**Hand-over note: school racing quadcopter kit**

I visited the organiser of a regional schools' drone contest. They want an FPV racing quadcopter kit in the 5-inch class that beginners build, fly, crash and mend themselves. They expect to take 2,000 kits a year. It ships without a camera.

**What it must do**
- Lift at least three times its own weight at full throttle. Each rotor station must carry 7.5 N of thrust.
- Weigh no more than 700 g ready to fly, without camera gear.
- Fit a 350 x 350 mm storage box with its propellers on.
- Fly in sports halls and over grass, in dry weather, at 5 to 35 °C.
- Let a pupil replace a crash-damaged corner at the field, with hex keys and what is in any flight box. No soldering, and the other corners stay untouched.

**What it must fit**
- The flight packs the schools use: 11.1 V, 4000 mAh, 40C, 135 x 43 x 18 mm, about 285 g, with an XT60 socket.
- Flight boards on the standard 30.5 mm square pattern for M3, so that spares can be bought anywhere.
- Later, a micro camera 19 mm wide and 19 mm square from the side, on M2 side screws, tilting from level to at least 40 degrees up. Camera and transmitter together weigh up to 40 g.

**Money and making**
- Parts cost for the whole kit: 120 euros at most. The bare frame may take 12 euros of that, because schools will buy a lot of frame spares.
- We are a small model-aircraft kit maker. Tooling money is 8,000 euros for everything in the kit.
- Two people pack the kits, with ten minutes for each.

The teacher who runs the contest put it this way: they can live with things breaking, but not with a craft that stays broken until next week.

## Design

**What thrust and weight ask for**

The pieces come to about 638 g and the leads to about 25 g, so I reckon with 660 g ready to fly, or 6.5 N. Hover then takes 1.6 N a rotor, three times the weight takes 4.9 N, and the stated full thrust is 7.5 N. Four at 7.5 N make 30 N, 4.6 times the weight.

A 127 mm disc has 0.0127 m² of area. Ideal power for 7.5 N is 7.5^1.5 / √(2 x 1.2 x 0.0127) = 118 W, which at 20,000 rpm is 0.056 N m. I choose bought 2205 outrunners of 2300 KV, which give 4.15 mN m/A: 0.05 N m at 12 A and 0.08 N m at 20 A. Full thrust at 20 A therefore needs a rotor efficiency of 0.7, which is high for this size. A 27 A burst gives 0.11 N m. If 7.5 N takes 0.08 N m, then 4.9 N takes 0.052, just over the rated torque and so for bursts only, and hover 0.017. If 7.5 N takes the burst's 0.11, 4.9 N takes 0.072, still within 0.08.

The propeller sits directly on the motor bell, without a reducer. Two 3 x 8 x 4 mm bearings carry each shaft, and a clip under the lower one holds it against the thrust.

**Getting a 43 mm pack between four rotors**

The pack is the bulkiest thing on board. Laid crosswise it would also fit, with front and rear axes 176 mm apart, but its soft cells would overhang a 35 mm wide body by 50 mm on each side. So the pack lies lengthwise on top.

Half its width, 21.5 mm, plus 3 mm and 63.5 mm puts the axes at y = ±88. Fore and aft I need only keep front and rear blades apart: x = ±72 leaves 144 - 127 = 17 mm. A square of 176 mm would also fit the box, but its arms would be about 9 mm longer, and sag grows with the cube of length: (85/76)³ is 40% more. The swept outline is 271 x 303 mm.

**A frame that comes apart at the corners**

A one-piece cross would be simplest to assemble, but one broken corner scraps it. It also needs a blank of about 176 x 224 mm, where four separate arms nest in about 136 x 28 mm each. Separate arms win on repair and on sheet cost.

Each arm's root is pinched between a long bottom plate and a short clamp plate, both 2.5 mm, by two M3 screws. The arm's holes all go straight through and none is countersunk, so one arm serves all four corners, two of them turned over. A step in the root lies against a board-stack screw, so a knock cannot swing the rotor in toward the pack.

The 12 euro frame decides the material. Woven carbon is about seven times stiffer, but too dear for a frame that schools will break often. I take phenolic laminate for arms and plates. It also neither shorts a chafed lead nor screens an aerial. The price is stiffness:

- Arm section 12 x 5 mm: section modulus 50 mm³, second moment 125 mm⁴.
- Stress at 7.5 N, with the full 76 mm lever to the clamped edge: 570 / 50 = 11 MPa, against roughly 100 MPa.
- Sag at 7 GPa: 7.5 x 76³ / (3 x 7,000 x 125) = 1.25 mm.
- With 36 g at the end: √(6,000 / 0.036) / 2π = 65 Hz.

By the same stress sum an arm breaks at about 66 N at the motor, only ten times the craft's weight. Arms will break in crashes.

The plates are lightly loaded. Two arms on one side bring 2 x 7.5 x 88 = 1,320 N mm to the middle line. Over the 7.5 mm between the plates' mid-planes that is 176 N, under 2 MPa.

All this sheet work is routed, which needs no tool for each shape and leaves inside corners round.

**The 25 mm between the decks**

The stack sets this height. A four-channel 50 A speed controller lies under the flight controller, both on silicone grommets, on M3 x 25 screws in the 30.5 mm square. One four-channel board takes less room and soldering than four single ones. A thin nut locks each screw to the frame. The screw ends stand 22.5 mm above the bottom plate, so 25 mm leaves 2.5 mm under the top plate.

Four 25 mm standoffs rise from the bottom plate at nose and tail, and four of 17.5 mm from the clamp plate. All are turned from 6 mm aluminium 6061 with a knurled collar. Two camera plates stand 19 mm apart in slots of both decks.

**Propellers, pad and bought parts**

The kits use 4,000 propellers of each hand a year. That pays for moulding in polycarbonate, and they are the only parts of ours that need moulds. At 20,000 rpm a blade pulls with about 200 N on a 28 mm² root, 7 MPa, and bending by the thrust comes on top. Nuts are right-hand on the anticlockwise rotors and left-hand on the others, so that running tightens them.

The blade tips reach up to 1 mm above the top plate's upper face. A 2 mm die-cut rubber pad lifts the pack 1 mm clear of that level and keeps its cells off the screw heads. Two 20 mm straps hold the pack down, and four bought nylon posts, each on an M3 screw through an ear of the top plate, hold it in line.

**Leads and aerials**

Three 20 AWG leads run along each arm under tape. Two 12 AWG leads turn round the tail through a notch in the top plate, where a cable tie holds them in a sleeve, and have slack from there to the board. An eight-wire harness links the boards. The receiver lies across the tail, and its two aerials end on cable-tie tails on the right arms, 57 degrees apart.

**Building and mending**

We press four nuts into the clamp plate before packing. The pupil pushes the long screws up through the bottom plate, lays on the arms, lowers the clamp plate and tightens it. Standoffs, motors, boards, receiver and tape follow, then camera plates, top plate with its four posts, pad, propellers and pack. On the way 19 leads are soldered to the boards; whether beginners manage that has to be tried.

To change an arm, unwind its tape, take four screws from the motor and two from the root, ease the stack screw beside it, shift the root 2 mm off that screw and draw the arm out; at the rear, its root has to be steered past the buzzer on the left or the receiver's corner on the right. The motor's leads stay soldered. A right arm also needs a new cable tie, and fresh tape for the aerial on it; a shrink sleeve there would need heat.

**Check against the note**

- Box, 350 x 350 mm: met, 271 x 303 mm.
- Mass, 700 g: not shown yet. The estimate of 660 g leaves 40 g for the motor plugs still to come; to be weighed with them.
- Three times its weight, and 7.5 N a rotor: the torque suffices on paper for the first, though only in bursts. The frame bears 7.5 N at 11 MPa. Thrust itself is to be tested.
- Pack: a true 43 mm fits the 43.6 mm between the posts, but with only 3 mm to the blade tips (see below). The schools' packs have to be measured. Boards on 30.5 mm: met.
- Camera: met. A 19 mm square body has a half diagonal of 13.4 mm under a pivot 14 mm high, so it tilts to 45 degrees, where it clears the top plate's edge by 0.5 mm. The 40 g load is light for the two plates, at most 0.2 N on each at rest and 0.9 N at full thrust.
- Corner change without soldering: the layout allows it for an arm or a propeller; to be tried, also how far the stack screw must be eased, as its nut pinches the root too. A new motor has to be soldered in, so there it is missed. Before release each motor's three leads need plug connections that bear the 27 A burst, and spare motors must come with their halves fitted; this adds some cost and weight. Their place has still to be worked out: on the rear left arm the receiver's three wires cross the motor leads 37 to 40 mm from the rotor's axis. That leaves about 22 mm up to the motor for a plug and the bends of its leads, so the receiver's wires need another way. The model doesn't have these plugs yet.
- Halls and grass, 5 to 35 °C, dry: to be tested. The blades turn 25 mm above the ground, so longer grass calls for a board to start from. The speed controller has no heat sink and lies about 20 mm outside the rotors' discs, where little wash reaches it. Its transistors lose about 8 W at 27 A a motor, by estimate; if it cuts power at 35 °C, it needs a heat sink.
- 120 and 12 euros, and 8,000 euros of tooling: not costed. Frame, kit and the two propeller moulds must be priced before release. Laminate, one arm for four corners and routed sheet help to keep the cost down.
- Ten minutes' packing: not timed. Pressing four nuts is the only frame assembly left to us.

The arms are my largest risk. At 65 Hz they may ring within the range where the flight controller corrects attitude, and the frame may prove too soft to fly well. That is the first test; if it fails, the frame needs stiffer sheet and the 12 euros must be reopened.

The second is the 3 mm between blades and pack. Play in the root can take about 0.5 mm and the motor's lean at full thrust 0.6 mm, which leaves 1.9 mm. With only pad and straps to locate the pack, a beginner would sometimes strap it on askew, and a blade that cuts a cell can set it on fire. So the four posts stand beside it at x = -28 and 31, with 0.3 mm of play on each side. Beside the rear rotors the pack can then swing out by 0.3 x (1 + 2 x 41 / 59) = 0.7 mm, and 1.2 mm remains. A pack wider than 43.6 mm will not go between the posts; if the schools have such packs, posts and rotors must move out. A narrower one swings further, and at 42 mm only 0.5 mm remains, so its sides must be built up to 43 mm with tape where the posts stand. Until they have been tried with the schools' own packs, no craft flies with pupils.

Without a camera the craft is tail-heavy by (285 x 15.5 + 15 x 63) / 660 = 8 mm. Sliding the pack 10 mm forward brings that to about 4 mm.

design.py (build123d, millimetres) builds the pieces and their assembly, and ends with product, the parts list, where each made piece names the folder of its shop programs. Its other words: bodies: what moves as one, the first standing still; joins: how the copies of a body hold; joints: a tree, each at 0 in the pose drawn; cables: drawn only; order: each copy with the way it comes from, and how far; show: about six seconds of the product at work; in_place: wound, tied or threaded where it sits; yearly: how many are made in a year; spec: the ratings, loads, sizes and flows of such a product; drives: what moves each axis; tools: tool points with their payload; balances: it walks, flies, swims or balances. Part 1 of 2:

FILE: design.py
"""Five-inch FPV racing quadcopter kit. The nose points to -x, the craft's left side to -y."""
import functools
import math

from build123d import *


# ---- Frame
MOTOR_X, MOTOR_Y = 72, 88  # rotor axes from the middle of the stack
PLATE, ARM = 2.5, 5  # sheet thicknesses
ARM_WIDTH, ARM_ANGLE = 12, 61.5  # angle from the fore-and-aft axis
BUTTON_HEAD = 1.65  # the craft stands on its screw heads
LONG_POST, POST_D = 25, 6
POST_WAIST, POST_COLLAR = 4.6, 5
POST_KNURL = (1, 4)  # from the top end: a grip for tightening
SHORT_POST = LONG_POST - ARM - PLATE
POST_THREAD, POST_CORE, POST_CHAMFER = 7.5, 2.5, 0.3
M3, M3_HOLE, M2_HOLE = 3, 3.2, 2.2
FIT_HOLE = 3.1  # close holes in the lower plates and the arms, and for the pack's stops: their screws locate them
SINK_D = 6.8  # countersink for ISO 10642 M3
PRESS_NUT_HOLE = 4.2
Z_BOTTOM = BUTTON_HEAD
Z_ARM = Z_BOTTOM + PLATE
Z_CLAMP = Z_ARM + ARM
Z_DECK = Z_CLAMP + PLATE
Z_TOP = Z_ARM + LONG_POST
Z_PAD = Z_TOP + PLATE
NOSE_POST, TAIL_POST = (-70, 16), (84.5, 12.5)
ROOT_A, ROOT_B = (34.5, 12.5), (26.5, 19)  # the two screws of an arm's root
STACK = 30.5  # standard flight stack pattern, M3
CAMERA_BAY = 19  # standard micro FPV camera, M2 side screws
CAMERA_Y = (CAMERA_BAY + PLATE) / 2
CAMERA_AT = (-82, 14)  # pivot, its height over the bottom plate: a 19 x 19 body tilts from level to 45 degrees up
# The kit has no video set. Its nano transmitter, up to 22 x 24 x 8, lies behind the camera on the bottom plate, on a tie through the two nose windows.
TAB, TAB_PLAY, TAB_LEAD, RELIEF_R = 7, 0.15, 0.5, 1.2
TAB_SLOT = (TAB - 0.5, PLATE + TAB_PLAY)  # the tab's corners stop in the round ends
TAB_LOW_X, TAB_HIGH_X = -72, -59
MOTOR_HOLES = (16, 19)  # standard 22xx motor base, M3 in a cross
CLIP_HOLE = 7
TIP_SLOT, TIP_SLOT_X = (7, 3), 19
ROOT_GAP = 0.1  # left and right arms butt on the middle line
ROOT_STEP = (STACK - FIT_HOLE) / 2  # a step in the root lies against the stack screw, so that a knock cannot swing the rotor in toward the pack
JOINT_WINDOW = (22, 7)  # in the clamp plate, under the solder joints of battery leads and capacitor
TAIL_NOTCH = 74  # lets the power leads turn clear of the top plate
TIE, TIE_WIDTH, TIE_HEAD, TIE_SLOT = 1, 2.5, (4.7, 3.6, 5), (3, 2.7)  # standard 2.5 mm cable tie

# Outlines are corners (x, y, radius); of the plates, one half from nose to tail.
BOTTOM_EDGE = [(-75, 0, 12), (-82, 9, 3), (-80, 18, 6), (-71, 23, 6), (-61, 18, 12), (-40, 18, 6), (-31, 23.5, 4), (-22, 23.5, 4), (-13, 19, 15),
               (13, 19, 15), (22, 23.5, 3), (31, 23.5, 3), (40, 19, 10), (55, 17.5, 20), (89.5, 17.5, 5), (89.5, 8, 4), (83, 0, 8)]
BOTTOM_PAIRS = [[(-64, 4, 1.5), (-64, 13.5, 1.5), (-49, 13.5, 1.5), (-56, 4, 1.5)],
                [(57, 3, 1.5), (57, 13.5, 1.5), (67, 13.5, 1.5), (67, 3, 1.5)]]  # the rear pair
BOTTOM_MIDDLE = [[(-53, 0, 2), (-43, 12, 1.5), (-43, -12, 1.5)], [(-9, 0, 2), (0, 10, 2), (9, 0, 2), (0, -10, 2)]]  # the second
CLAMP_EDGE = [(-37, 0, 10), (-41, 9, 4), (-39, 18, 6), (-31, 24, 4), (-22, 24, 4), (-13, 19, 15),
              (13, 19, 15), (22, 24, 4), (31, 24, 4), (39, 18, 6), (41, 9, 4), (37, 0, 10)]
CLAMP_MIDDLE = [[(-12, 0, 2), (0, 12, 2), (12, 0, 2), (0, -12, 2)]]
TOP_SIDE = 17.5  # the straps go round these edges
TOP_EDGE = [(-67, 0, 8), (-81, 11, 1.5), (-76, 19, 8), (-69, 22, 4), (-62, 15.5, 5), (-46, 15.5, 10), (-38, TOP_SIDE, 10),
            (-32.5, TOP_SIDE, 3), (-32.5, 29, 4), (-23.5, 29, 4), (-23.5, TOP_SIDE, 3), (17, TOP_SIDE, 5),
            (25.8, 29, 4), (35.4, 29, 4), (35.4, TOP_SIDE, 2.5), (89.5, TOP_SIDE, 4.5), (89.5, 8.5, 3), (TAIL_NOTCH, 7, 3), (TAIL_NOTCH, 0, 0)]
TOP_PAIRS = [[(-68, 1.5, 1.2), (-65, 7.5, 1.5), (-52, 7.5, 1.5), (-56, 1.5, 1.5)],
             [(-22, 12, 1.5), (16, 12, 1.5), (-3, 2, 3)], [(38, 12, 1.5), (64, 12, 1.5), (55, 2, 3)]]  # all but the first
TOP_MIDDLE = [[(-49, 0, 2), (-40, 9, 1.5), (-40, -9, 1.5)], [(-29, 9, 1.5), (-10, 0, 2), (-29, -9, 1.5)],
              [(4, 0, 2), (26, 11, 3), (48, 0, 2), (26, -11, 3)]]
ARM_PAD = [(-19, ARM_WIDTH / 2, 10), (-8, 12.5, 10), (6, 12.5, 15), (19, 8, 15), (28.5, 0, 2.5)]  # along the arm from the motor
ARM_FLARES = (-74, -62)  # where the shank widens to the root, outer and inner edge
# On the frame. With its two screws out, the root shifts 2 mm off the stack screw and draws out along the arm
ARM_ROOT = [(40, 12, 10), (33.5, ROOT_GAP, 1.5), (7, ROOT_GAP, 1.5), (14.2, ROOT_STEP, 1), (16.2, ROOT_STEP, FIT_HOLE / 2), (21.9, 23.5, 10)]
CAMERA_BACK = [(-50, LONG_POST, 1), (-52, 15, 4), (-64, 11, 6), (-65, 0, 1)]
CAMERA_NOSE = [(-79, 0, 1.5), (-83, 5, 4), (-93.5, 10, 9), (-92, LONG_POST + 2, 10), (-82, LONG_POST + 2.5, 2), (-80.5, LONG_POST, 1.2)]

# ---- Motor 2205: heights from its mounting face
MOTOR_D, MOTOR_H, SHAFT_TOP = 27.9, 17.2, 32
BASE_D, BASE_H, BASE_THREAD = 27.4, 3.6, 3.6
TUBE_D, TUBE_TOP = 9.5, 12
BEARING = (3, 8, 4)  # 693ZZ
BEARING_Z = (1.6, 8)
STATOR_D, STATOR_H, STATOR_Z, TEETH, TOOTH = 22, 5, 6.2, 12, 1.6
COIL_R, COIL_OVER = (6.2, 10), 1.7
AIR_GAP, MAGNETS, MAGNET_H, MAGNET_ARC = 0.15, 14, 6, 21
RING_BORE, RING_Z, RING_H = 26, 4.2, 9
SHIM, CLIP, CLIP_GROOVE = 0.3, 0.6, 2.3
COLLAR_D, COLLAR_TOP = 6.4, TUBE_TOP + 1  # the nut clamps propeller and bell against it
LEAD_D, LEAD_PITCH = 1.8, 1.9  # 20 AWG silicone wire
M5 = 5

# ---- Propeller 5 x 4.5, three blades
BLADES, HUB_D, HUB_H, HUB_BORE, HUB_DRAFT = 3, 14, 7, 5.1, 1
HUB_CORES, HUB_CORE_R, HUB_CORE_D, HUB_CORE_DEEP = 6, 4.7, 2, 5
BLADE_EDGE = 0.6  # land at the leading and trailing edge
# radius; leading edge y, z; trailing edge y, z; camber; thickness
BLADE = [(4, 5.4, 5.9, -5.4, 1.2, 0.2, 3.6), (14, 6.6, 6.2, -7, 0, 0.6, 2.6), (24, 7.8, 6.3, -8.6, -0.9, 0.8, 2.1), (34, 8.1, 6.3, -8.8, -0.6, 0.8, 1.7),
         (44, 7.6, 6.3, -8, 0.4, 0.7, 1.5), (54, 6.5, 6.2, -6.6, 1.8, 0.5, 1.3), (64, 4.9, 6, -4.9, 3.4, 0.3, 1.1)]
PROP_R, TIP_WIDTH, TIP_R, ROOT_R = 63.5, 12, 4, 0.3
NUT_FLATS, NUT_FLANGE, NUT_HEX, NUT_H = 8, 11.8, 5, 7.1  # DIN 6926 M5
# name, side in x and y, sense seen from above (1 anticlockwise), where the first blade stands
ROTORS = [("front left", -1, -1, 1, 99), ("rear left", 1, -1, -1, 84), ("rear right", 1, 1, 1, 87), ("front right", -1, 1, -1, 96)]

# ---- Board stack
BOARD, BOARD_HOLE, BOARD_CORNER = 1.6, 4, 3
ESC_X, ESC_WIDTH = (-20, 22), 44
ESC_TONGUE = (26, 11.5)  # takes the battery pads out from under the flight controller
CAP_SHELF = (37, 4.5)  # carries the capacitor, which so moves with the board
FC_SIZE = 38
STACK_SCREW, DECK_NUT = 25, 1.5  # the thin nut locks the screw to the frame, and is higher than any part under the speed controller
GROMMET_D, GROMMET_THIN, GROMMET_THICK = 6, 1, 2.1  # free flanges; the thick ones meet between the boards
SQUEEZE = 0.2  # of each flange: the lock nut goes on until its screw stands out by 0.9 mm
Z_ESC = Z_DECK + DECK_NUT + GROMMET_THIN - SQUEEZE
Z_FC = Z_ESC + BOARD + 2 * (GROMMET_THICK - SQUEEZE)
Z_STACK_NUT = Z_FC + BOARD + GROMMET_THIN - SQUEEZE
PHASE_X, PHASE_Y, PHASE_HOLE = (2, 6, 10), 20, 1.6  # motor pads
POWER_PAD, POWER_HOLE = (23, 7.5), 3.2  # battery pads
CAP_D, CAP_L, CAP_X, CAP_PITCH, CAP_PAD_X = 10, 16, 27, 5, 24  # 470 uF 25 V
CAP_LEG, CAP_HOLE, CAP_BEND, CAP_END = 0.6, 0.9, 1.5, 0.5  # its legs are bent down through plated holes, and clipped
CAP_BED, CAP_LIFT = (8, 7, 2), 0.5  # the bead of adhesive under its can
Z_CAP = Z_ESC + BOARD + CAP_LIFT + CAP_D / 2
SH_PINS, SH_PITCH, SH_BODY, SH_PLUG = 8, 1, (4.3, 10, 2.9), (5, 8.8, 1.9)  # JST SH
PLUG_GRIP = 0.03  # by which plugs are tight in their sockets
SH_X = -18.5  # mouth of both harness sockets
FC_PAD_X = 17.3  # row of wire pads at the rear edge
RADIO_PADS, BUZZER_PADS = (-10, -8, -6), (-4, -2)

# ---- Receiver and buzzer
RECEIVER, RECEIVER_AT, RECEIVER_TURN = (26, 47, 15), (63, 0), 18
RECEIVER_TAPE = (20, 30, 1)
PIN, PIN_PITCH, PIN_BAY = 0.64, 2.54, (22, 7, 9.5)
JUMPER_PLUG, JUMPER_X, JUMPER_D = (2.5, 14, 7.6), 8.9, 1.1
BUZZER, BUZZER_AT = (9.6, 3), (24.5, -33)
EAR_D, EAR_NECK, EAR_BLEND = 10, 5.5, 1.5  # the bottom plate carries the buzzer on an ear
AERIAL_D, AERIAL_TIP = 1.1, 31  # a quarter wave at 2.4 GHz
AERIAL_S, AERIAL_OUT = -58.6, 15  # along the arm from the motor; where the tip begins, across it

# ---- Pack, 3S 4000 mAh
PACK_X, PACK_WIDTH, CELL, CELLS, PACK_HEAD = (-43, 83), 43, 6, 3, 9
CELL_EDGE, PACK_BAND = 1.4, (9, 0.15)  # the band of tape binds the cells behind the head
PAD_X, PAD_WIDTH, PAD = (-30, 80), 30, 2  # lies between the screw heads and keeps the cells off them
PAD_HOLES, PAD_HOLE, PAD_PITCH, PAD_CORNER = 4, (18, 14), 26, 4
Z_PACK = Z_PAD + PAD
Z_PACK_TOP = Z_PACK + CELLS * CELL
STOP_X, STOP_PLAY, STOP_D, STOP_H = (-28, 31), 0.3, 6, 15  # posts beside the pack keep it out of the blades; they end where two cells meet
STRAP_X, STRAP_WIDTH, STRAP, STRAP_END = (-4, 48.5), 20, 1.2, -6
BUCKLE, BUCKLE_BAR = (26, 14), 2.4
BUCKLE_Y, BUCKLE_Z = -PACK_WIDTH / 2 - STRAP - BUCKLE_BAR / 2, Z_PACK_TOP - 6
XT60, XT60_PITCH, XT60_PIN, XT60_NOSE = (15.6, 8.2), 7.2, 3.5, 7.5  # standard XT60 pair
XT60_AT = (40.5, 3.5, Z_PACK_TOP + STRAP + XT60[1] / 2)  # where the two halves meet
SOCKET_L, SOCKET_STEP, PLUG_L, SHEATH_L, SHEATH_R, SLEEVE_L = 10, 1.5, 14, 10, 3.5, 12
POWER_D = 4  # 12 AWG silicone wire
GUARD_X, GUARD_WALL, POWER_TIE_X = (63, 75), 0.6, 68  # a sleeve and a tie hold both power leads under the top plate
POWER_Y, POWER_LOW = POWER_D / 2 + 0.1, Z_TOP - GUARD_WALL - POWER_D / 2 - 0.1  # their axes in that sleeve
POWER_TIE_Y = POWER_Y + POWER_D / 2 + 0.1 + GUARD_WALL
XH_BODY, XH_PITCH, XH_AT = (4.1, 12.3, 7.7), 2.5, (-52.5, 17, 68)  # JST XH balance plug
TAPE, WRAP_S, JUMPER_WRAP_S = 0.3, (-57, -22), (-57, -45)  # along the arm from the motor

UP = (Align.CENTER, Align.CENTER, Align.MIN)
ABOVE, BELOW, AFT = (0, 0, 1), (0, 0, -1), (1, 0, 0)


def pair(x, y):
    return [(x, -y), (x, y)]


def four(x, y):
    return pair(-x, y) + pair(x, y)


LONG_POSTS = pair(*NOSE_POST) + pair(*TAIL_POST)
SHORT_POSTS = pair(-ROOT_A[0], ROOT_A[1]) + pair(*ROOT_B)
PRESS_NUTS = pair(-ROOT_B[0], ROOT_B[1]) + pair(*ROOT_A)
STACK_HOLES = four(STACK / 2, STACK / 2)
PACK_STOPS = [spot for x in STOP_X for spot in pair(x, PACK_WIDTH / 2 + STOP_PLAY + STOP_D / 2)]
MOTOR_SCREWS = [(s * MOTOR_HOLES[s != t] / 2 / math.sqrt(2), t * MOTOR_HOLES[s != t] / 2 / math.sqrt(2)) for s in (1, -1) for t in (1, -1)]


def rounded(corners, plane=Plane.XY):
    """A face through corners (x, y, radius)."""
    with BuildSketch() as sketch:
        with BuildLine():
            Polyline(*[c[:2] for c in corners], close=True)
        make_face()
        for x, y, radius in corners:
            if radius:
                fillet(sketch.vertices().sort_by_distance((x, y, 0))[0], radius)
    face = sketch.sketch.face()
    return plane * (face if face.normal_at().Z > 0 else -face)


def flipped(corners):
    return [(x, -y, r) for x, y, r in reversed(corners)]


def whole(half):
    """Both halves of an outline that starts and ends on the middle line."""
    return [c for c in half + flipped(half[1:-1]) if c[1] or c[2]]


def windows(pairs, middle):
    return [rounded(w) for w in middle + pairs + [flipped(w) for w in pairs]]


def on_arm(x, y):
    """A point of the frame's rear right quarter, along and across that arm from its motor."""
    p = Vector(x - MOTOR_X, y - MOTOR_Y).rotate(Axis.Z, -ARM_ANGLE)
    return p.X, p.Y


def along_arm(s, across):
    """The other way round: x and y on the frame."""
    p = Vector(s, across).rotate(Axis.Z, ARM_ANGLE)
    return MOTOR_X + p.X, MOTOR_Y + p.Y



def make_arm():
    outer, inner = ARM_FLARES
    root = [(outer, -ARM_WIDTH / 2, 20), *[(*on_arm(x, y), r) for x, y, r in ARM_ROOT], (inner, ARM_WIDTH / 2, 14)]
    with BuildPart() as arm:
        extrude(rounded(root + ARM_PAD + flipped(ARM_PAD[:-1])), ARM)
        with BuildSketch():
            Circle(CLIP_HOLE / 2)
            with PolarLocations(sum(MOTOR_HOLES) / 4, 4, 45):
                SlotCenterToCenter((MOTOR_HOLES[1] - MOTOR_HOLES[0]) / 2, M3_HOLE)
            with Locations((TIP_SLOT_X, 0)):
                SlotOverall(*TIP_SLOT)
            with Locations(on_arm(*ROOT_A), on_arm(*ROOT_B)):
                Circle(FIT_HOLE / 2)
        extrude(amount=ARM, mode=Mode.SUBTRACT)
    return arm.part


def make_bottom_plate():
    x, y = BUZZER_AT
    edge = whole(BOTTOM_EDGE)
    k = min(range(len(edge)), key=lambda k: math.dist(edge[k][:2], BUZZER_AT))  # the ear's neck takes this corner's place
    fore, aft, root = x - EAR_NECK / 2, x + EAR_NECK / 2, edge[k][1]
    with BuildPart() as plate:
        with BuildSketch() as outline:
            add(rounded(edge[:k] + [(aft, root, EAR_BLEND), (aft, y, 0), (fore, y, 0), (fore, root, EAR_BLEND)] + edge[k + 1:]))
            with Locations(BUZZER_AT):
                Circle(EAR_D / 2)
            fillet([outline.vertices().sort_by_distance((side, y + EAR_D / 2, 0))[0] for side in (fore, aft)], EAR_BLEND)
        extrude(amount=PLATE)
        extrude(windows(BOTTOM_PAIRS, BOTTOM_MIDDLE), PLATE, mode=Mode.SUBTRACT)
        with BuildSketch():
            with Locations(LONG_POSTS + SHORT_POSTS + PRESS_NUTS + STACK_HOLES):
                Circle(FIT_HOLE / 2)
            with Locations(pair(TAB_LOW_X, CAMERA_Y)):
                SlotCenterToCenter(*TAB_SLOT)
        extrude(amount=PLATE, mode=Mode.SUBTRACT)
    return plate.part


def make_clamp_plate():
    with BuildPart() as plate:
        extrude(rounded(whole(CLAMP_EDGE)), PLATE)
        extrude(windows([], CLAMP_MIDDLE), PLATE, mode=Mode.SUBTRACT)
        with BuildSketch():
            with Locations((POWER_PAD[0], 0)):
                SlotOverall(*JOINT_WINDOW, rotation=90)
        extrude(amount=PLATE, mode=Mode.SUBTRACT)
        with Locations(SHORT_POSTS + STACK_HOLES):
            Hole(FIT_HOLE / 2)
        with Locations(PRESS_NUTS):
            Hole(PRESS_NUT_HOLE / 2)
    return plate.part


def make_top_plate():
    with BuildPart() as plate:
        extrude(rounded(whole(TOP_EDGE)), PLATE)
        extrude(windows(TOP_PAIRS, TOP_MIDDLE), PLATE, mode=Mode.SUBTRACT)
        with BuildSketch():
            with Locations(pair(TAB_HIGH_X, CAMERA_Y)):
                SlotCenterToCenter(*TAB_SLOT)
            with Locations(pair(POWER_TIE_X, POWER_TIE_Y + TIE_SLOT[1] / 2)):
                SlotCenterToCenter(*TIE_SLOT)
        extrude(amount=PLATE, mode=Mode.SUBTRACT)
        with Locations(PACK_STOPS):
            Hole(FIT_HOLE / 2)
        with Locations([(x, y, PLATE) for x, y in LONG_POSTS + SHORT_POSTS]):
            CounterSinkHole(M3_HOLE / 2, SINK_D / 2, counter_sink_angle=90)
    return plate.part


def make_camera_plate():
    """Lies flat: x as on the craft, y up from the bottom plate."""
    high, reach = LONG_POST - TAB_PLAY, PLATE - TAB_PLAY
    edge = lambda corners: [(x, high if y == LONG_POST else y, r) for x, y, r in corners]
    tab = lambda x, y, way: [(x - way * TAB / 2, y, 0), (x - way * TAB / 2, y + way * reach, TAB_LEAD), (x + way * TAB / 2, y + way * reach, TAB_LEAD), (x + way * TAB / 2, y, 0)]
    with BuildPart() as plate:
        extrude(rounded(edge(CAMERA_NOSE) + tab(TAB_HIGH_X, high, 1) + edge(CAMERA_BACK) + tab(TAB_LOW_X, 0, -1)), PLATE)
        with BuildSketch():
            with Locations([(x + side * (TAB / 2 + RELIEF_R), y) for x, y in ((TAB_LOW_X, 0), (TAB_HIGH_X, high)) for side in (-1, 1)]):
                Circle(RELIEF_R)  # lets the shoulders seat beside the tabs
            with Locations(CAMERA_AT):
                Circle(M2_HOLE / 2)
        extrude(amount=PLATE, mode=Mode.SUBTRACT)
    return plate.part


def make_standoff(length):
    with BuildPart() as post:
        Cylinder(POST_D / 2, length, align=UP)
        chamfer(post.edges().filter_by(GeomType.CIRCLE), POST_CHAMFER)
        with BuildSketch(Plane.XZ):
            with BuildLine():
                waist = ThreePointArc((POST_D / 2, POST_COLLAR), (POST_WAIST / 2, length / 2), (POST_D / 2, length - POST_COLLAR))
                Polyline(waist @ 1, (POST_D, length / 2), waist @ 0)
            make_face()
        revolve(mode=Mode.SUBTRACT)
        Hole(POST_CORE / 2)
        with Locations((0, 0, 0), (0, 0, length - POST_THREAD)):
            Cylinder(M3 / 2, POST_THREAD, align=UP, mode=Mode.SUBTRACT)
    return post.part


def make_long_standoff():
    return make_standoff(LONG_POST)


def make_short_standoff():
    return make_standoff(SHORT_POST)


def make_battery_pad():
    with BuildPart() as pad:
        with BuildSketch():
            RectangleRounded(PAD_X[1] - PAD_X[0], PAD_WIDTH, PAD_CORNER)
            with GridLocations(PAD_PITCH, 0, PAD_HOLES, 1):
                RectangleRounded(*PAD_HOLE, PAD_CORNER, mode=Mode.SUBTRACT)
        extrude(amount=PAD)
    return pad.part


# ---- Propellers

def blade_line(row, side):
    """Points from the leading to the trailing edge: the back (1), the mean line (0) or the face (-1)."""
    radius, y0, z0, y1, z1, camber, thick = row
    swell = lambda t: t ** 0.7 * (1 - t) / 0.316
    return [(radius, y0 + (y1 - y0) * t, z0 + (z1 - z0) * t + 4 * camber * t * (1 - t) + side * (BLADE_EDGE + (thick - BLADE_EDGE) * swell(t)) / 2)
            for t in (0, 0.1, 0.25, 0.45, 0.7, 1)]


def blade_section(row):
    back, face = blade_line(row, 1), blade_line(row, -1)
    with BuildLine() as section:
        Spline(back)
        Line(back[-1], face[-1])
        Spline(face[::-1])
        Line(face[0], back[0])
    return Face(section.wire())


@functools.cache
def make_propeller_ccw():
    with BuildPart() as blade:
        loft([blade_section(row) for row in BLADE])
        with BuildSketch():  # the blunt tip
            Rectangle(2 * (PROP_R - TIP_R), 2 * TIP_WIDTH)
            RectangleRounded(2 * PROP_R, TIP_WIDTH, TIP_R)
        extrude(amount=2 * HUB_H, both=True, mode=Mode.INTERSECT)
    with BuildPart() as propeller:
        with BuildSketch():
            Circle(HUB_D / 2)
        extrude(amount=HUB_H, taper=HUB_DRAFT)
        with PolarLocations(0, BLADES):
            add(blade.part)
        fillet(propeller.faces().filter_by(GeomType.CONE).edges().filter_by(GeomType.BSPLINE), ROOT_R)
        Hole(HUB_BORE / 2)
        with PolarLocations(HUB_CORE_R, HUB_CORES, 30):
            Cone(HUB_CORE_D / 2, HUB_CORE_D / 2 - 0.1, HUB_CORE_DEEP, align=UP, mode=Mode.SUBTRACT)
    return propeller.part


def make_propeller_cw():
    return mirror(make_propeller_ccw(), Plane.XZ)


# ---- Motor, bought whole. +x points out along the arm

def turned(profile):
    """The half section (radius, z) of a round part."""
    return rounded([(r, z, 0) for r, z in profile], Plane.XZ)


def make_motor_base():
    bore, (low, high) = BEARING[1] / 2, BEARING_Z
    with BuildPart() as base:
        revolve(turned([(bore, 0), (BASE_D / 2 - 1, 0), (BASE_D / 2, 1), (BASE_D / 2, BASE_H), (TUBE_D / 2 + 0.8, BASE_H), (TUBE_D / 2 + 0.8, STATOR_Z), (TUBE_D / 2, STATOR_Z),
                        (TUBE_D / 2, TUBE_TOP), (bore, TUBE_TOP), (bore, high), (bore - 0.5, high), (bore - 0.5, low + BEARING[2]), (bore, low + BEARING[2])]))
        with BuildSketch():
            with PolarLocations(9.2, 4):
                RectangleRounded(5, 6.4, 1.5)
            with Locations((-BASE_D / 2, 0)):
                Rectangle(7, 6.4)  # way out for the leads
        extrude(amount=BASE_H, mode=Mode.SUBTRACT)
        with Locations(MOTOR_SCREWS):
            Cylinder(M3 / 2, BASE_THREAD, align=UP, mode=Mode.SUBTRACT)
    return base.part


def make_motor_stator():
    with BuildPart() as stator:
        with BuildSketch():
            Circle(STATOR_D / 2)
            Circle(COIL_R[1] + 0.1, mode=Mode.SUBTRACT)
            with PolarLocations(STATOR_D / 2, TEETH, 180 / TEETH):
                Rectangle(3, 1.3, mode=Mode.SUBTRACT)
            with PolarLocations(STATOR_D / 4, TEETH):
                Rectangle(STATOR_D / 2 - 1, TOOTH)
            Circle(COIL_R[0] - 0.2)
            Circle(TUBE_D / 2, mode=Mode.SUBTRACT)
        extrude(amount=STATOR_H)
    return stator.part


def make_motor_windings():
    with BuildPart() as coil:
        for radius in COIL_R:
            with BuildSketch(Plane.YZ.offset(radius)):
                with Locations((0, STATOR_H / 2)):
                    RectangleRounded(2 * radius * math.tan(math.pi / TEETH) - 0.3, STATOR_H + 2 * COIL_OVER, 1.3)
        loft()
        Box(STATOR_D, TOOTH, STATOR_H, align=UP, mode=Mode.SUBTRACT)
    with BuildPart() as windings:
        with BuildSketch(Plane.XY.offset(-COIL_OVER + 0.2)):
            Circle(COIL_R[0] + 0.8)
            Circle(COIL_R[0] - 0.3, mode=Mode.SUBTRACT)
        extrude(amount=0.8)  # the wires that link the coils of a phase
        with PolarLocations(0, TEETH):
            add(coil.part)
    return windings.part


def make_ring(outside, bore, height):
    with BuildPart() as ring:
        Cylinder(outside / 2, height, align=UP)
        Hole(bore / 2)
    return ring.part


def make_bearing_outer_ring():
    return make_ring(BEARING[1], BEARING[0] + 1.5, BEARING[2])


def make_bearing_inner_ring():
    return make_ring(BEARING[0] + 1.4, BEARING[0], BEARING[2])


def make_motor_flux_ring():
    return make_ring(MOTOR_D, RING_BORE, RING_H)


def make_motor_shim():
    return make_ring(BEARING[0] + 1.4, BEARING[0], SHIM)


def make_motor_magnet():
    inner = STATOR_D / 2 + AIR_GAP
    with BuildPart() as magnet:
        revolve(turned([(inner, 0), (RING_BORE / 2, 0), (RING_BORE / 2, MAGNET_H), (inner, MAGNET_H)]), revolution_arc=MAGNET_ARC)
    return magnet.part


def make_motor_cap():
    rim, spigot = RING_Z + RING_H, STATOR_Z + (STATOR_H + MAGNET_H) / 2
    with BuildPart() as cap:
        revolve(turned([(M5 / 2, COLLAR_TOP), (4.2, COLLAR_TOP), (5, rim + 1), (11.6, rim + 0.4), (12, spigot), (RING_BORE / 2, spigot), (RING_BORE / 2, rim), (MOTOR_D / 2, rim),
                        (MOTOR_D / 2, rim + 0.8), (12.4, rim + 2.2), (6.5, MOTOR_H - 1), (5.8, MOTOR_H), (M5 / 2, MOTOR_H)]))
        vent = rounded([(6.2, -2.2, 1.2), (11.4, -4.9, 1.2), (12.2, 0, 8), (11.4, 4.9, 1.2), (6.2, 2.2, 1.2)], Plane.XY.offset(rim))
        extrude([Rot(0, 0, 60 * k) * vent for k in range(6)], MOTOR_H - rim, mode=Mode.SUBTRACT)
    return cap.part


def make_motor_shaft():
    groove, r = BEARING_Z[0] - SHIM, BEARING[0] / 2
    with BuildPart() as shaft:
        revolve(turned([(0, 0.1), (r, 0.1), (r, groove - CLIP), (CLIP_GROOVE / 2, groove - CLIP), (CLIP_GROOVE / 2, groove), (r, groove), (r, TUBE_TOP), (r + 0.6, TUBE_TOP),
                        (COLLAR_D / 2, TUBE_TOP + 0.5), (COLLAR_D / 2, COLLAR_TOP), (M5 / 2, COLLAR_TOP), (M5 / 2, SHAFT_TOP - 0.5), (M5 / 2 - 0.5, SHAFT_TOP), (1.2, SHAFT_TOP), (1.2, MOTOR_H), (0, MOTOR_H)]))
    return shaft.part


def make_motor_clip():
    with BuildPart() as clip:
        with BuildSketch():
            Circle(3)
            Circle(CLIP_GROOVE / 2, mode=Mode.SUBTRACT)
            Polygon((0, -0.8), (3.2, -1.4), (3.2, 1.4), (0, 0.8), align=None, mode=Mode.SUBTRACT)
        extrude(amount=CLIP)
    return clip.part


# ---- Standard fasteners

def hex_socket(flats, z):
    with BuildSketch(Plane.XY.offset(z)) as socket:
        RegularPolygon(flats / 2, 6, major_radius=False)
    return socket.sketch


def shank(length):
    return [(0, -length), (M3 / 2 - 0.35, -length), (M3 / 2, 0.35 - length)]


def make_button_screw(length):
    with BuildPart() as screw:
        revolve(rounded([(r, z, 0) for r, z in shank(length) + [(M3 / 2, 0), (2.85, 0), (2.85, 0.3)]] + [(2.2, 1.3, 1.8), (1.25, BUTTON_HEAD, 0), (0, BUTTON_HEAD, 0)], Plane.XZ))
        extrude(hex_socket(2, BUTTON_HEAD), -1.1, mode=Mode.SUBTRACT)
    return screw.part


def make_motor_screw():
    with BuildPart() as screw:
        revolve(turned(shank(8) + [(M3 / 2, 0), (2.75, 0), (2.75, 2.7), (2.45, 3), (0, 3)]))
        extrude(hex_socket(2.5, 3), -1.6, mode=Mode.SUBTRACT)
    return screw.part


def make_top_screw():
    with BuildPart() as screw:
        revolve(turned(shank(8) + [(M3 / 2, -1.86), (3.36, 0), (0, 0)]))
        extrude(hex_socket(2, 0), -1.2, mode=Mode.SUBTRACT)
    return screw.part


def make_press_nut():
    with BuildPart() as nut:
        revolve(turned([(M3 / 2, -0.9), (PRESS_NUT_HOLE / 2, -0.9), (PRESS_NUT_HOLE / 2, 0), (3.15, 0), (3.15, 1.5), (M3 / 2, 1.5)]))
    return nut.part


def make_deck_nut():
    with BuildPart() as nut:
        extrude(hex_socket(5.5, 0), DECK_NUT)
        revolve(turned([(0, 0), (2.75, 0), (3.2, 0.35), (3.2, DECK_NUT - 0.35), (2.75, DECK_NUT), (0, DECK_NUT)]), mode=Mode.INTERSECT)
        Hole(M3 / 2)
    return nut.part


def make_stack_nut():
    with BuildPart() as nut:
        extrude(hex_socket(5.5, 0), 2.4)
        revolve(turned([(0, 2.4), (2.6, 2.4), (2.6, 3.5), (2.2, 4), (0, 4)]))
        Hole(M3 / 2)
    return nut.part


def make_propeller_nut():
    with BuildPart() as nut:
        extrude(hex_socket(NUT_FLATS, 0), NUT_HEX)
        revolve(turned([(0, 0), (NUT_FLANGE / 2, 0), (NUT_FLANGE / 2, 0.9), (3.7, 1.9), (3.7, NUT_H - 0.7), (3.1, NUT_H), (0, NUT_H)]))
        Hole(M5 / 2)
    return nut.part


# ---- Boards and what hangs on them

def make_board(half):
    with BuildPart() as board:
        extrude(rounded(whole(half)), BOARD)
        with Locations(STACK_HOLES):
            Hole(BOARD_HOLE / 2)
    return board.part


def make_speed_controller():
    (nose, tail), side, (end, tongue), (tip, shelf) = ESC_X, ESC_WIDTH / 2, ESC_TONGUE, CAP_SHELF
    with BuildPart() as board:
        add(make_board([(nose, 0, 0), (nose, side, BOARD_CORNER), (tail, side, BOARD_CORNER), (tail, tongue, 1.2), (end, tongue, 1.5),
                        (end, shelf, 1.2), (tip, shelf, 1.5), (tip, 0, 0)]))
        with Locations([spot for x in PHASE_X for spot in four(x, PHASE_Y)]):
            Hole(PHASE_HOLE / 2)
        with Locations(pair(*POWER_PAD)):
            Hole(POWER_HOLE / 2)
        with Locations(pair(CAP_PAD_X, CAP_PITCH / 2)):
            Hole(CAP_HOLE / 2)
    return board.part


def make_flight_controller():
    edge = FC_SIZE / 2
    return make_board([(-edge, 0, 0), (-edge, edge, BOARD_CORNER), (edge, edge, BOARD_CORNER), (edge, 0, 0)])


def make_grommet():
    """The board lies from z = 0 upward, on the thin flange."""
    r, neck, low, high = GROMMET_D / 2, BOARD_HOLE / 2, -GROMMET_THIN, BOARD + GROMMET_THICK
    with BuildPart() as grommet:
        revolve(turned([(M3 / 2, low), (r - 0.4, low), (r, low + 0.4), (r, 0), (neck, 0), (neck, BOARD), (r, BOARD), (r, high - 0.3), (r - 0.3, high), (M3 / 2, high)]))
    return grommet.part


def make_capacitor():
    """Lies along +x, with its two legs toward -x."""
    with BuildPart() as capacitor:
        with BuildSketch(Plane.YZ):
            Circle(CAP_D / 2)
        extrude(amount=CAP_L)
        fillet(capacitor.edges().filter_by(GeomType.CIRCLE), 0.7)
        for x, y in pair(CAP_PAD_X - CAP_X, CAP_PITCH / 2):
            with BuildLine() as leg:
                FilletPolyline((0, y, 0), (x, y, 0), (x, y, Z_ESC - CAP_END - Z_CAP), radius=CAP_BEND)
            with BuildSketch(Plane.YZ):
                with Locations((y, 0)):
                    Circle(CAP_LEG / 2)
            sweep(path=leg.wire())
    return capacitor.part


def make_capacitor_bed():
    with BuildPart() as bed:
        Box(*CAP_BED, align=UP)
        fillet(bed.edges().filter_by(Axis.Z), 1.5)
        with Locations((0, 0, CAP_LIFT + CAP_D / 2)):
            Cylinder(CAP_D / 2, CAP_L, rotation=(0, 90, 0), mode=Mode.SUBTRACT)
    return bed.part


def make_harness_socket():
    """Its mouth is at x = 0 and faces -x."""
    with BuildPart() as socket:
        Box(*SH_BODY, align=(Align.MIN, Align.CENTER, Align.MIN))
        with Locations((0, 0, SH_BODY[2] / 2)):
            Box(SH_BODY[0] - 1, SH_PLUG[1] - PLUG_GRIP, SH_PLUG[2] - PLUG_GRIP, align=(Align.MIN, Align.CENTER, Align.CENTER), mode=Mode.SUBTRACT)
    return socket.part


def make_harness_plug():
    with BuildPart() as plug:
        with Locations((SH_BODY[0] - 1, 0, SH_BODY[2] / 2)):
            Box(*SH_PLUG, align=(Align.MAX, Align.CENTER, Align.CENTER))
        chamfer(plug.edges().group_by(Axis.X)[-1], 0.3)
        with Locations((SH_BODY[0] - 1 - SH_PLUG[0], 0, SH_BODY[2] / 2)):
            Box(1, SH_BODY[1], SH_PLUG[2] + 0.6, align=(Align.MIN, Align.CENTER, Align.CENTER))  # finger grip
    return plug.part


def make_receiver():
    """Its pins face -y."""
    with BuildPart() as case:
        Box(*RECEIVER, align=UP)
        fillet(case.edges().filter_by(Axis.Z), 1.5)
        chamfer(case.edges().group_by(Axis.Z)[-1], 0.8)
        with Locations((0, -RECEIVER[1] / 2, RECEIVER[2] / 2)):
            Box(*PIN_BAY, align=(Align.CENTER, Align.MIN, Align.CENTER), mode=Mode.SUBTRACT)
        with BuildSketch(Plane.XZ.offset(RECEIVER[1] / 2 - PIN_BAY[1])):
            with Locations((0, RECEIVER[2] / 2)):
                with GridLocations(2 * JUMPER_X / 7, PIN_PITCH, 8, 3):
                    Rectangle(PIN, PIN)
        extrude(amount=PIN_BAY[1] - 1)
    return case.part


def make_receiver_tape():
    with BuildPart() as tape:
        Box(*RECEIVER_TAPE, align=UP)
    return tape.part


def make_jumper_plug():
    """Its mouth is at y = 0 and faces +y."""
    with BuildPart() as plug:
        Box(*JUMPER_PLUG, align=(Align.CENTER, Align.MAX, Align.CENTER))
        with BuildSketch(Plane.XZ):
            with GridLocations(0, PIN_PITCH, 1, 3):
                Rectangle(PIN - PLUG_GRIP, PIN - PLUG_GRIP)
        extrude(amount=PIN_BAY[1], mode=Mode.SUBTRACT)
    return plug.part


def make_buzzer():
    with BuildPart() as buzzer:
        with BuildSketch():
            Circle(BUZZER[0] / 2)
        extrude(amount=BUZZER[1])
        chamfer(buzzer.edges().group_by(Axis.Z)[-1], 0.4)
        with Locations((0, 0, BUZZER[1])):
            Hole(0.9, 1.2)
    return buzzer.part


# ---- Pack, plugs, straps and tape

def make_pack_stop():
    return make_ring(STOP_D, M3, STOP_H)

def make_battery_cell():
    with BuildPart() as cell:
        Box(PACK_X[1] - PACK_X[0], PACK_WIDTH, CELL, align=(Align.MIN, Align.CENTER, Align.MIN))
        fillet(cell.edges().filter_by(Axis.X) + cell.edges().group_by(Axis.X)[-1], CELL_EDGE)
    return cell.part


def make_battery_head():
    """The wrapped end that holds the cells' tabs; the plus lead lies in the step along its top."""
    with BuildPart() as head:
        Box(PACK_HEAD, PACK_WIDTH, CELLS * CELL, align=(Align.MAX, Align.CENTER, Align.MIN))
        fillet(head.edges().filter_by(Axis.Z).group_by(Axis.X)[0], 2.5)
        with Locations((-PACK_HEAD, POWER_D, CELLS * CELL)):
            Box(POWER_D + 2.5, PACK_WIDTH, POWER_D + 0.5, align=(Align.MIN, Align.CENTER, Align.MAX), mode=Mode.SUBTRACT)
    return head.part


def make_battery_band():
    length, tape = PACK_BAND
    with BuildPart() as band:
        with BuildSketch(Plane.YZ):
            RectangleRounded(PACK_WIDTH + 2 * tape, CELLS * CELL + 2 * tape, CELL_EDGE + tape)
            RectangleRounded(PACK_WIDTH, CELLS * CELL, CELL_EDGE, mode=Mode.SUBTRACT)
        extrude(amount=length)
    return band.part


def xt60_face(x, less=0.0):
    """The keyed outline of the XT60 shells across x."""
    w, h = XT60[0] / 2 - less, XT60[1] / 2 - less
    return rounded([(-w, -h, 0.5), (w - 2.6, -h, 0.5), (w, 2.6 - h, 0.5), (w, h - 2.6, 0.5), (w - 2.6, h, 0.5), (-w, h, 0.5)], Plane.YZ.offset(x))


def xt60_poles(x, d):
    with BuildSketch(Plane.YZ.offset(x)) as poles:
        with GridLocations(XT60_PITCH, 0, 2, 1):
            Circle(d / 2)
    return poles.sketch


def make_battery_socket():
    with BuildPart() as socket:
        extrude(xt60_face(-SOCKET_STEP), SOCKET_STEP - SOCKET_L)
        extrude(xt60_face(0, 0.4), -SOCKET_STEP)
        extrude(xt60_face(0, 1), XT60_NOSE)
        extrude(xt60_poles(XT60_NOSE, XT60_PIN - PLUG_GRIP), -XT60_NOSE, mode=Mode.SUBTRACT)
        with Locations((-SOCKET_L / 2 - 0.5, -1, -XT60[1] / 2), (-SOCKET_L / 2 - 0.5, -1, XT60[1] / 2)):
            Box(6, 9, 0.8, mode=Mode.SUBTRACT)  # finger grips
    return socket.part


def make_power_plug():
    with BuildPart() as plug:
        extrude(xt60_face(0), PLUG_L)
        extrude(xt60_face(0, 0.95), XT60_NOSE + 0.2, mode=Mode.SUBTRACT)
        extrude(xt60_poles(XT60_NOSE + 0.2, XT60_PIN), -XT60_NOSE + 0.5)
    return plug.part


def make_plug_sheath():
    with BuildPart() as sheath:
        with BuildSketch(Plane.YZ):
            RectangleRounded(*XT60, SHEATH_R)
        extrude(amount=SHEATH_L)
        chamfer(sheath.edges().group_by(Axis.X)[-1], 0.4)
        extrude(xt60_poles(0, POWER_D + 0.4), SHEATH_L, mode=Mode.SUBTRACT)
    return sheath.part


def make_lead_sleeve():
    return make_ring(POWER_D + 1.2, POWER_D + 0.2, SLEEVE_L)


def make_lead_guard():
    """Heat-shrink sleeve round both power leads, along +x."""
    with BuildPart() as guard:
        with BuildSketch(Plane.YZ):
            SlotCenterToCenter(2 * POWER_Y, 2 * (POWER_Y + GUARD_WALL))
            SlotCenterToCenter(2 * POWER_Y, 2 * POWER_Y, mode=Mode.SUBTRACT)
        extrude(amount=GUARD_X[1] - GUARD_X[0])
    return guard.part


def make_lead_tie():
    """Through the top plate's two slots and round the sleeve; its top lies in a window of the pad, its head beside the leads."""
    y, r = POWER_TIE_Y, POWER_Y + GUARD_WALL
    loop = lambda out: [(-y - out, PLATE + out, out), (-y - out, -2 * r - out, r + out), (y + out, -2 * r - out, r + out), (y + out, PLATE + out, out)]
    with BuildPart() as tie:
        extrude(rounded(loop(TIE), Plane.YZ), TIE_WIDTH / 2, both=True)
        with Locations((0, y, 0)):
            Box(*TIE_HEAD, align=(Align.CENTER, Align.MIN, Align.MAX))
        extrude(rounded(loop(0), Plane.YZ), TIE_WIDTH / 2, both=True, mode=Mode.SUBTRACT)
    return tie.part


def make_balance_plug():
    with BuildPart() as plug:
        Box(*XH_BODY, align=UP)
        with Locations([(XH_BODY[0] / 2, y, 2) for _, y in pair(0, 1.5 * XH_PITCH)]):
            Box(1.4, 0.9, XH_BODY[2] - 2, align=UP)  # keys
        with Locations((0, 0, XH_BODY[2])):
            with GridLocations(0, XH_PITCH, 1, CELLS + 1):
                Box(1, 1, 6, mode=Mode.SUBTRACT)
    return plug.part


def make_strap():
    """Round the pack and the top plate; both ends turn round the buckle's bars, and the free end lies back on top."""
    side, edge, t = PACK_WIDTH / 2, TOP_SIDE, STRAP
    bars = [(BUCKLE_Y, BUCKLE_Z + way * (BUCKLE[1] - BUCKLE_BAR) / 2) for way in (-1, 1)]
    inside = [(-edge, Z_TOP, 0.3), (edge, Z_TOP, 0.3), (side, Z_PACK, 0.8), (side, Z_PACK_TOP, 1.2), (-side, Z_PACK_TOP, 1.2), (-side, Z_PACK, 0.8)]
    outside = [(-edge - t / 3, Z_TOP - t, 1.5), (edge + t / 3, Z_TOP - t, 1.5), (side + t, Z_PACK - t / 2, 2), (side + t, Z_PACK_TOP + t, 2.4),
               (-side - t, Z_PACK_TOP + t, 2.4), (-side - t, Z_PACK - t / 2, 2)]
    fold = [(STRAP_END, Z_PACK_TOP + t / 2, 0), (STRAP_END, Z_PACK_TOP + 2 * t, 0.5), (BUCKLE_Y, Z_PACK_TOP + 2 * t, 3), (BUCKLE_Y - BUCKLE_BAR / 2, bars[1][1], 0), (-side - t / 2, bars[1][1], 0), (-side - t / 2, Z_PACK_TOP + t / 2, 0)]
    with BuildPart() as strap:
        with BuildSketch(Plane.YZ):
            add(rounded(outside))
            add(rounded(fold))
            with Locations(bars):
                Circle(BUCKLE_BAR / 2 + t - 0.1)
                Circle(BUCKLE_BAR / 2, mode=Mode.SUBTRACT)
            add(rounded(inside), mode=Mode.SUBTRACT)
        extrude(amount=STRAP_WIDTH / 2, both=True)
    return strap.part


def make_buckle():
    with BuildPart() as buckle:
        with BuildSketch(Plane.XZ):
            RectangleRounded(*BUCKLE, 3)
            RectangleRounded(STRAP_WIDTH + 0.6, BUCKLE[1] + 1, 0.1, mode=Mode.SUBTRACT)
        extrude(amount=BUCKLE_BAR / 2 + 0.4, both=True)
        with BuildSketch(Plane.YZ):
            with GridLocations(0, BUCKLE[1] - BUCKLE_BAR, 1, 2):
                Circle(BUCKLE_BAR / 2 - 0.05)
        extrude(amount=STRAP_WIDTH / 2 + 0.8, both=True)
    return buckle.part


def wrap_face(s, out, shoulder, crown):
    """Tape drawn round an arm and over what lies on it; z = 0 is the arm's top."""
    w, r = ARM_WIDTH / 2 + out, out
    return rounded([(-w, -ARM - out, r), (w, -ARM - out, r), (w, out / 2 + 0.1, r), (shoulder + out / 2, crown + out, r + 0.5), (-shoulder - out / 2, crown + out, r + 0.5), (-w, out / 2 + 0.1, r)], Plane.YZ.offset(s))


def make_wire_wrap():
    over = (1.5 * LEAD_PITCH + 0.3, LEAD_D + 0.3)
    with BuildPart() as wrap:
        extrude(wrap_face(WRAP_S[0], TAPE, *over), WRAP_S[1] - WRAP_S[0])
        extrude(wrap_face(WRAP_S[0], 0, *over), WRAP_S[1] - WRAP_S[0], mode=Mode.SUBTRACT)
    return wrap.part


def make_jumper_wrap():
    over = (1.5 * LEAD_PITCH + 0.3, LEAD_D + JUMPER_D + 0.7)
    with BuildPart() as wrap:
        extrude(wrap_face(JUMPER_WRAP_S[0], 2 * TAPE, *over), JUMPER_WRAP_S[1] - JUMPER_WRAP_S[0])
        extrude(wrap_face(JUMPER_WRAP_S[0], TAPE, *over), JUMPER_WRAP_S[1] - JUMPER_WRAP_S[0], mode=Mode.SUBTRACT)
    return wrap.part


def make_aerial_tie():
    """Round an arm and its leads. Its tail is left on, and stands out along +y to carry an aerial's tip; z = 0 is the arm's top."""
    over = (1.5 * LEAD_PITCH + 0.6, LEAD_D + 1.1)
    with BuildPart() as tie:
        extrude(wrap_face(-TIE_WIDTH / 2, TIE, *over), TIE_WIDTH)
        extrude(wrap_face(-TIE_WIDTH / 2, 0, *over), TIE_WIDTH, mode=Mode.SUBTRACT)
        with Locations((0, ARM_WIDTH / 2 + TIE / 2, -ARM / 2)):
            Box(*TIE_HEAD, align=(Align.CENTER, Align.MIN, Align.CENTER))
            Box(TIE_WIDTH, AERIAL_OUT + AERIAL_TIP - (ARM_WIDTH + TIE) / 2, TIE, align=(Align.CENTER, Align.MIN, Align.CENTER))
    return tie.part


def make_aerial_wrap():
    """Tape round the tie's tail and the aerial on top of it, along +y."""
    w, high = TIE_WIDTH / 2, TIE / 2 + AERIAL_D + 0.1
    section = lambda out: [(-w - out, -TIE / 2 - out, out), (w + out, -TIE / 2 - out, out), (w + out, high + out, 1 + out), (-w - out, high + out, 1 + out)]
    with BuildPart() as wrap:
        extrude(rounded(section(TAPE), Plane.XZ), -AERIAL_TIP)
        extrude(rounded(section(0), Plane.XZ), -AERIAL_TIP, mode=Mode.SUBTRACT)
    return wrap.part


# ---- Places

def heading(sx, sy):
    return math.degrees(math.atan2(sy * math.sin(math.radians(ARM_ANGLE)), sx * math.cos(math.radians(ARM_ANGLE))))


MOTORS = [Location((sx * MOTOR_X, sy * MOTOR_Y, Z_CLAMP), (0, 0, heading(sx, sy))) for _, sx, sy, _, _ in ROTORS]
BELLS = [Location((sx * MOTOR_X, sy * MOTOR_Y, Z_CLAMP), (0, 0, blade)) for _, sx, sy, _, blade in ROTORS]
ARMS = [m * (Pos(0, 0, -ARM) if sx == sy else Rot(180, 0, 0)) for m, (_, sx, sy, _, _) in zip(MOTORS, ROTORS)]  # two are turned over
CCW, CW = BELLS[0::2], BELLS[1::2]
RECEIVER_PLACE = Location((*RECEIVER_AT, Z_ARM + RECEIVER_TAPE[2]), (0, 0, RECEIVER_TURN))
JUMPER_PLACE = RECEIVER_PLACE * Pos(JUMPER_X, PIN_BAY[1] - RECEIVER[1] / 2, RECEIVER[2] / 2)
AERIALS = [MOTORS[2] * Pos(AERIAL_S, 0, 0), MOTORS[3] * Location((AERIAL_S, 0, 0), (0, 0, 180))]  # on the two right arms, pointing between the rotors
FROM_BELOW = Rot(180, 0, 0)

if __name__ == "__main__":
    arm, camera_plate, long_post, short_post = make_arm(), make_camera_plate(), make_long_standoff(), make_short_standoff()
    base, stator, windings, outer_ring, inner_ring = make_motor_base(), make_motor_stator(), make_motor_windings(), make_bearing_outer_ring(), make_bearing_inner_ring()
    cap, flux_ring, magnet, shaft, shim, clip = make_motor_cap(), make_motor_flux_ring(), make_motor_magnet(), make_motor_shaft(), make_motor_shim(), make_motor_clip()
    propeller_ccw, propeller_cw, propeller_nut = make_propeller_ccw(), make_propeller_cw(), make_propeller_nut()
    screw_8, screw_12, screw_16, stack_screw = (make_button_screw(length) for length in (8, 12, 16, STACK_SCREW))
    motor_screw, top_screw, press_nut, stack_nut, grommet = make_motor_screw(), make_top_screw(), make_press_nut(), make_stack_nut(), make_grommet()
    harness_socket, harness_plug, cell, sleeve = make_harness_socket(), make_harness_plug(), make_battery_cell(), make_lead_sleeve()
    strap, buckle, wrap, deck_nut, aerial_tie, aerial_wrap = make_strap(), make_buckle(), make_wire_wrap(), make_deck_nut(), make_aerial_tie(), make_aerial_wrap()
    pack_stop = make_pack_stop()
    assembly = Compound(children=[
        Location((0, 0, Z_BOTTOM)) * make_bottom_plate(),  # Bottom plate-1
        *[place * arm for place in ARMS],  # Arm
        Location((0, 0, Z_CLAMP)) * make_clamp_plate(),  # Clamp plate-1
        Location((0, 0, Z_TOP)) * make_top_plate(),  # Top plate-1
        *[Location((0, y + PLATE / 2, Z_ARM), (90, 0, 0)) * camera_plate for y in (-CAMERA_Y, CAMERA_Y)],  # Camera plate
        *[Location((x, y, Z_ARM)) * long_post for x, y in LONG_POSTS],  # Long standoff
        *[Location((x, y, Z_DECK)) * short_post for x, y in SHORT_POSTS],  # Short standoff
        *[Location((x, y, Z_DECK)) * press_nut for x, y in PRESS_NUTS],  # Press nut
        *[Location((x, y, Z_BOTTOM)) * FROM_BELOW * screw_12 for x, y in PRESS_NUTS],  # Short arm screw
        *[Location((x, y, Z_BOTTOM)) * FROM_BELOW * screw_16 for x, y in SHORT_POSTS],  # Long arm screw
        *[Location((x, y, z)) * FROM_BELOW * screw_8 for spots, z in ((LONG_POSTS, Z_BOTTOM), (PACK_STOPS, Z_TOP)) for x, y in spots],  # Plate screw
        *[Location((x, y, Z_PAD)) * pack_stop for x, y in PACK_STOPS],  # Pack stop
        *[Location((x, y, Z_PAD)) * top_screw for x, y in LONG_POSTS + SHORT_POSTS],  # Top screw
        *[place * base for place in MOTORS],  # Motor base
        *[place * Pos(0, 0, STATOR_Z) * stator for place in MOTORS],  # Motor stator
        *[place * Pos(0, 0, STATOR_Z) * windings for place in MOTORS],  # Motor windings
        *[place * Pos(0, 0, z) * outer_ring for place in MOTORS for z in BEARING_Z],  # Motor bearing outer ring
        *[place * Pos(0, 0, z) * inner_ring for place in BELLS for z in BEARING_Z],  # Motor bearing inner ring
        *[place * cap for place in BELLS],  # Motor cap
        *[place * Pos(0, 0, RING_Z) * flux_ring for place in BELLS],  # Motor flux ring
        *[place * Location((0, 0, STATOR_Z + (STATOR_H - MAGNET_H) / 2), (0, 0, 360 * k / MAGNETS)) * magnet for place in BELLS for k in range(MAGNETS)],  # Motor magnet
        *[place * shaft for place in BELLS],  # Motor shaft
        *[place * Pos(0, 0, BEARING_Z[0] - SHIM) * shim for place in BELLS],  # Motor shim
        *[place * Pos(0, 0, BEARING_Z[0] - SHIM - CLIP) * clip for place in BELLS],  # Motor clip
        *[place * Pos(x, y, -ARM) * FROM_BELOW * motor_screw for place in MOTORS for x, y in MOTOR_SCREWS],  # Motor screw
        *[place * Pos(0, 0, MOTOR_H) * propeller_ccw for place in CCW],  # Propeller CCW
        *[place * Pos(0, 0, MOTOR_H) * propeller_cw for place in CW],  # Propeller CW
        *[place * Pos(0, 0, MOTOR_H + HUB_H) * propeller_nut for place in CCW],  # Silver propeller nut
        *[place * Pos(0, 0, MOTOR_H + HUB_H) * propeller_nut for place in CW],  # Black propeller nut
        *[Location((x, y, Z_BOTTOM)) * FROM_BELOW * stack_screw for x, y in STACK_HOLES],  # Stack screw
        *[Location((x, y, Z_DECK)) * deck_nut for x, y in STACK_HOLES],  # Deck nut
        *[Location((x, y, z), (turn, 0, 0)) * grommet for z, turn in ((Z_ESC, 0), (Z_FC + BOARD, 180)) for x, y in STACK_HOLES],  # Grommet
        Location((0, 0, Z_ESC)) * make_speed_controller(),  # Speed controller-1
        Location((0, 0, Z_FC)) * make_flight_controller(),  # Flight controller-1
        *[Location((x, y, Z_STACK_NUT)) * stack_nut for x, y in STACK_HOLES],  # Stack nut
        *[Location((SH_X, 0, z + BOARD)) * harness_socket for z in (Z_ESC, Z_FC)],  # Harness socket
        *[Location((SH_X, 0, z + BOARD)) * harness_plug for z in (Z_ESC, Z_FC)],  # Harness plug
        Location((CAP_X, 0, Z_CAP)) * make_capacitor(),  # Capacitor-1
        Location((CAP_SHELF[0] - CAP_BED[0] / 2 - 0.5, 0, Z_ESC + BOARD)) * make_capacitor_bed(),  # Capacitor bed-1
        RECEIVER_PLACE * Pos(0, 0, -RECEIVER_TAPE[2]) * make_receiver_tape(),  # Receiver tape-1
        RECEIVER_PLACE * make_receiver(),  # Receiver-1
        JUMPER_PLACE * make_jumper_plug(),  # Jumper plug-1
        Location((*BUZZER_AT, Z_ARM)) * make_buzzer(),  # Buzzer-1
        *[place * wrap for place in MOTORS],  # Wire wrap
        MOTORS[1] * make_jumper_wrap(),  # Jumper wrap-1
        *[place * aerial_tie for place in AERIALS],  # Aerial tie
        *[place * Pos(0, AERIAL_OUT, -ARM / 2) * aerial_wrap for place in AERIALS],  # Aerial wrap
        Location((GUARD_X[0], 0, POWER_LOW)) * make_lead_guard(),  # Lead guard-1
        Location((POWER_TIE_X, 0, Z_TOP)) * make_lead_tie(),  # Lead tie-1
        Location((sum(PAD_X) / 2, 0, Z_PAD)) * make_battery_pad(),  # Battery pad-1
        *[Location((PACK_X[0], 0, Z_PACK + k * CELL)) * cell for k in range(CELLS)],  # Battery cell
        Location((PACK_X[0], 0, Z_PACK)) * make_battery_head(),  # Battery head-1
        Location((PACK_X[0], 0, (Z_PACK + Z_PACK_TOP) / 2)) * make_battery_band(),  # Battery band-1
        Location(XH_AT) * make_balance_plug(),  # Balance plug-1
        Location(XT60_AT) * make_battery_socket(),  # Battery socket-1
        Location(XT60_AT) * Location((-SOCKET_L, -XT60_PITCH / 2, 0), (0, -90, 0)) * sleeve,  # Red lead sleeve-1
        Location(XT60_AT) * Location((-SOCKET_L, XT60_PITCH / 2, 0), (0, -90, 0)) * sleeve,  # Black lead sleeve-1
        Location(XT60_AT) * make_power_plug(),  # Power plug-1
        Location(XT60_AT) * Pos(PLUG_L, 0, 0) * make_plug_sheath(),  # Plug sheath-1
        *[Location((x, 0, 0)) * strap for x in STRAP_X],  # Strap
        *[Location((x, BUCKLE_Y, BUCKLE_Z)) * buckle for x in STRAP_X],  # Buckle
    ])


# ---- Wiring

def wire(d, colour, points):
    """A lead on the frame through points (x, y, z), smooth between them; a fourth item sets its way there."""
    p = [Vector(q[:3]) for q in points]
    chords = [(b - a).normalized() for a, b in zip(p, p[1:])]
    smooth = [chords[0], *[a + b for a, b in zip(chords, chords[1:])], chords[-1]]
    ways = [Vector(q[3]) if len(q) > 3 else way for q, way in zip(points, smooth)]
    return {"d": d, "finish": f"{colour} rubber", "through": [["frame", list(q), list(w.normalized())] for q, w in zip(p, ways)]}


def half_turn(x, y, z0, z1, way):
    """A half circle in the upright plane y, from height z0 to z1, that swings out along way x."""
    r, middle = (z0 - z1) / 2, (z0 + z1) / 2
    return [(x + way * abs(r) * math.sin(a), y, middle + r * math.cos(a), (way * abs(r) * math.cos(a), 0, -r * math.sin(a))) for a in (k * math.pi / 4 for k in range(5))]


def motor_lead(sx, sy, k):
    """From the windings along the arm, round the standoff and under the USB plug's way, to pad k of that motor."""
    across, lie, pad = (k - 1) * LEAD_PITCH, Z_CLAMP + LEAD_D / 2 + 0.1, Z_ESC + BOARD + LEAD_D / 2
    x, high = PHASE_X[2 - k], pad + 1.3 * k
    run = [(*along_arm(s, across), z) for s, z in ((-8, Z_CLAMP + STATOR_Z - COIL_OVER - LEAD_D / 2), (-17, lie), (WRAP_S[1], lie), (WRAP_S[0] + 4, lie), (WRAP_S[0], lie))]
    bow = [(*along_arm(-67, across + 1), lie + 2.5 + k / 2), (27, 23.2 + 1.3 * k, high - 1), (x + 8, 22 + 1.4 * k, high + 0.2), (x, PHASE_Y, pad)]
    return wire(LEAD_D, "black", [(sx * a, sy * b, c) for a, b, c in run + bow])


def battery_lead(colour, side, start):
    x, y, z = XT60_AT
    return wire(POWER_D, colour, start + [(x - SOCKET_L - back, y + side * XT60_PITCH / 2, z, AFT) for back in (SLEEVE_L, 0)])


def power_lead(colour, side):
    """From the plug round the tail, through the tied sleeve, and with slack past the capacitor to its pad."""
    x, y, z = XT60_AT
    pole, low, pad = y + side * XT60_PITCH / 2, side * POWER_Y, Z_ESC + BOARD + POWER_D / 2
    tail = [(a, low + (pole - low) * share, c, way) for (a, _, c, way), share in zip(half_turn(GUARD_X[1], 0, z, POWER_LOW, 1)[1:], (0.5, 0.2, 0, 0))]
    return wire(POWER_D, colour, [(x + PLUG_L, pole, z, AFT), (x + PLUG_L + SHEATH_L, pole, z, AFT), *tail, (GUARD_X[0], low, POWER_LOW, (-1, 0, 0)),
                                  (55, side * 3.8, 24.8), (43, side * POWER_PAD[1], 21.8), (31, side * POWER_PAD[1], pad + 0.5), (POWER_PAD[0], side * POWER_PAD[1], pad)])


def harness_wire(k, colour):
    x, y, low, high = SH_X + SH_BODY[0] - 1 - SH_PLUG[0], (k - (SH_PINS - 1) / 2) * SH_PITCH, Z_ESC + BOARD + SH_BODY[2] / 2, Z_FC + BOARD + SH_BODY[2] / 2
    return wire(0.7, colour, [(x, y, low), *half_turn(x - 4, y, low, high, -1), (x, y, high)])
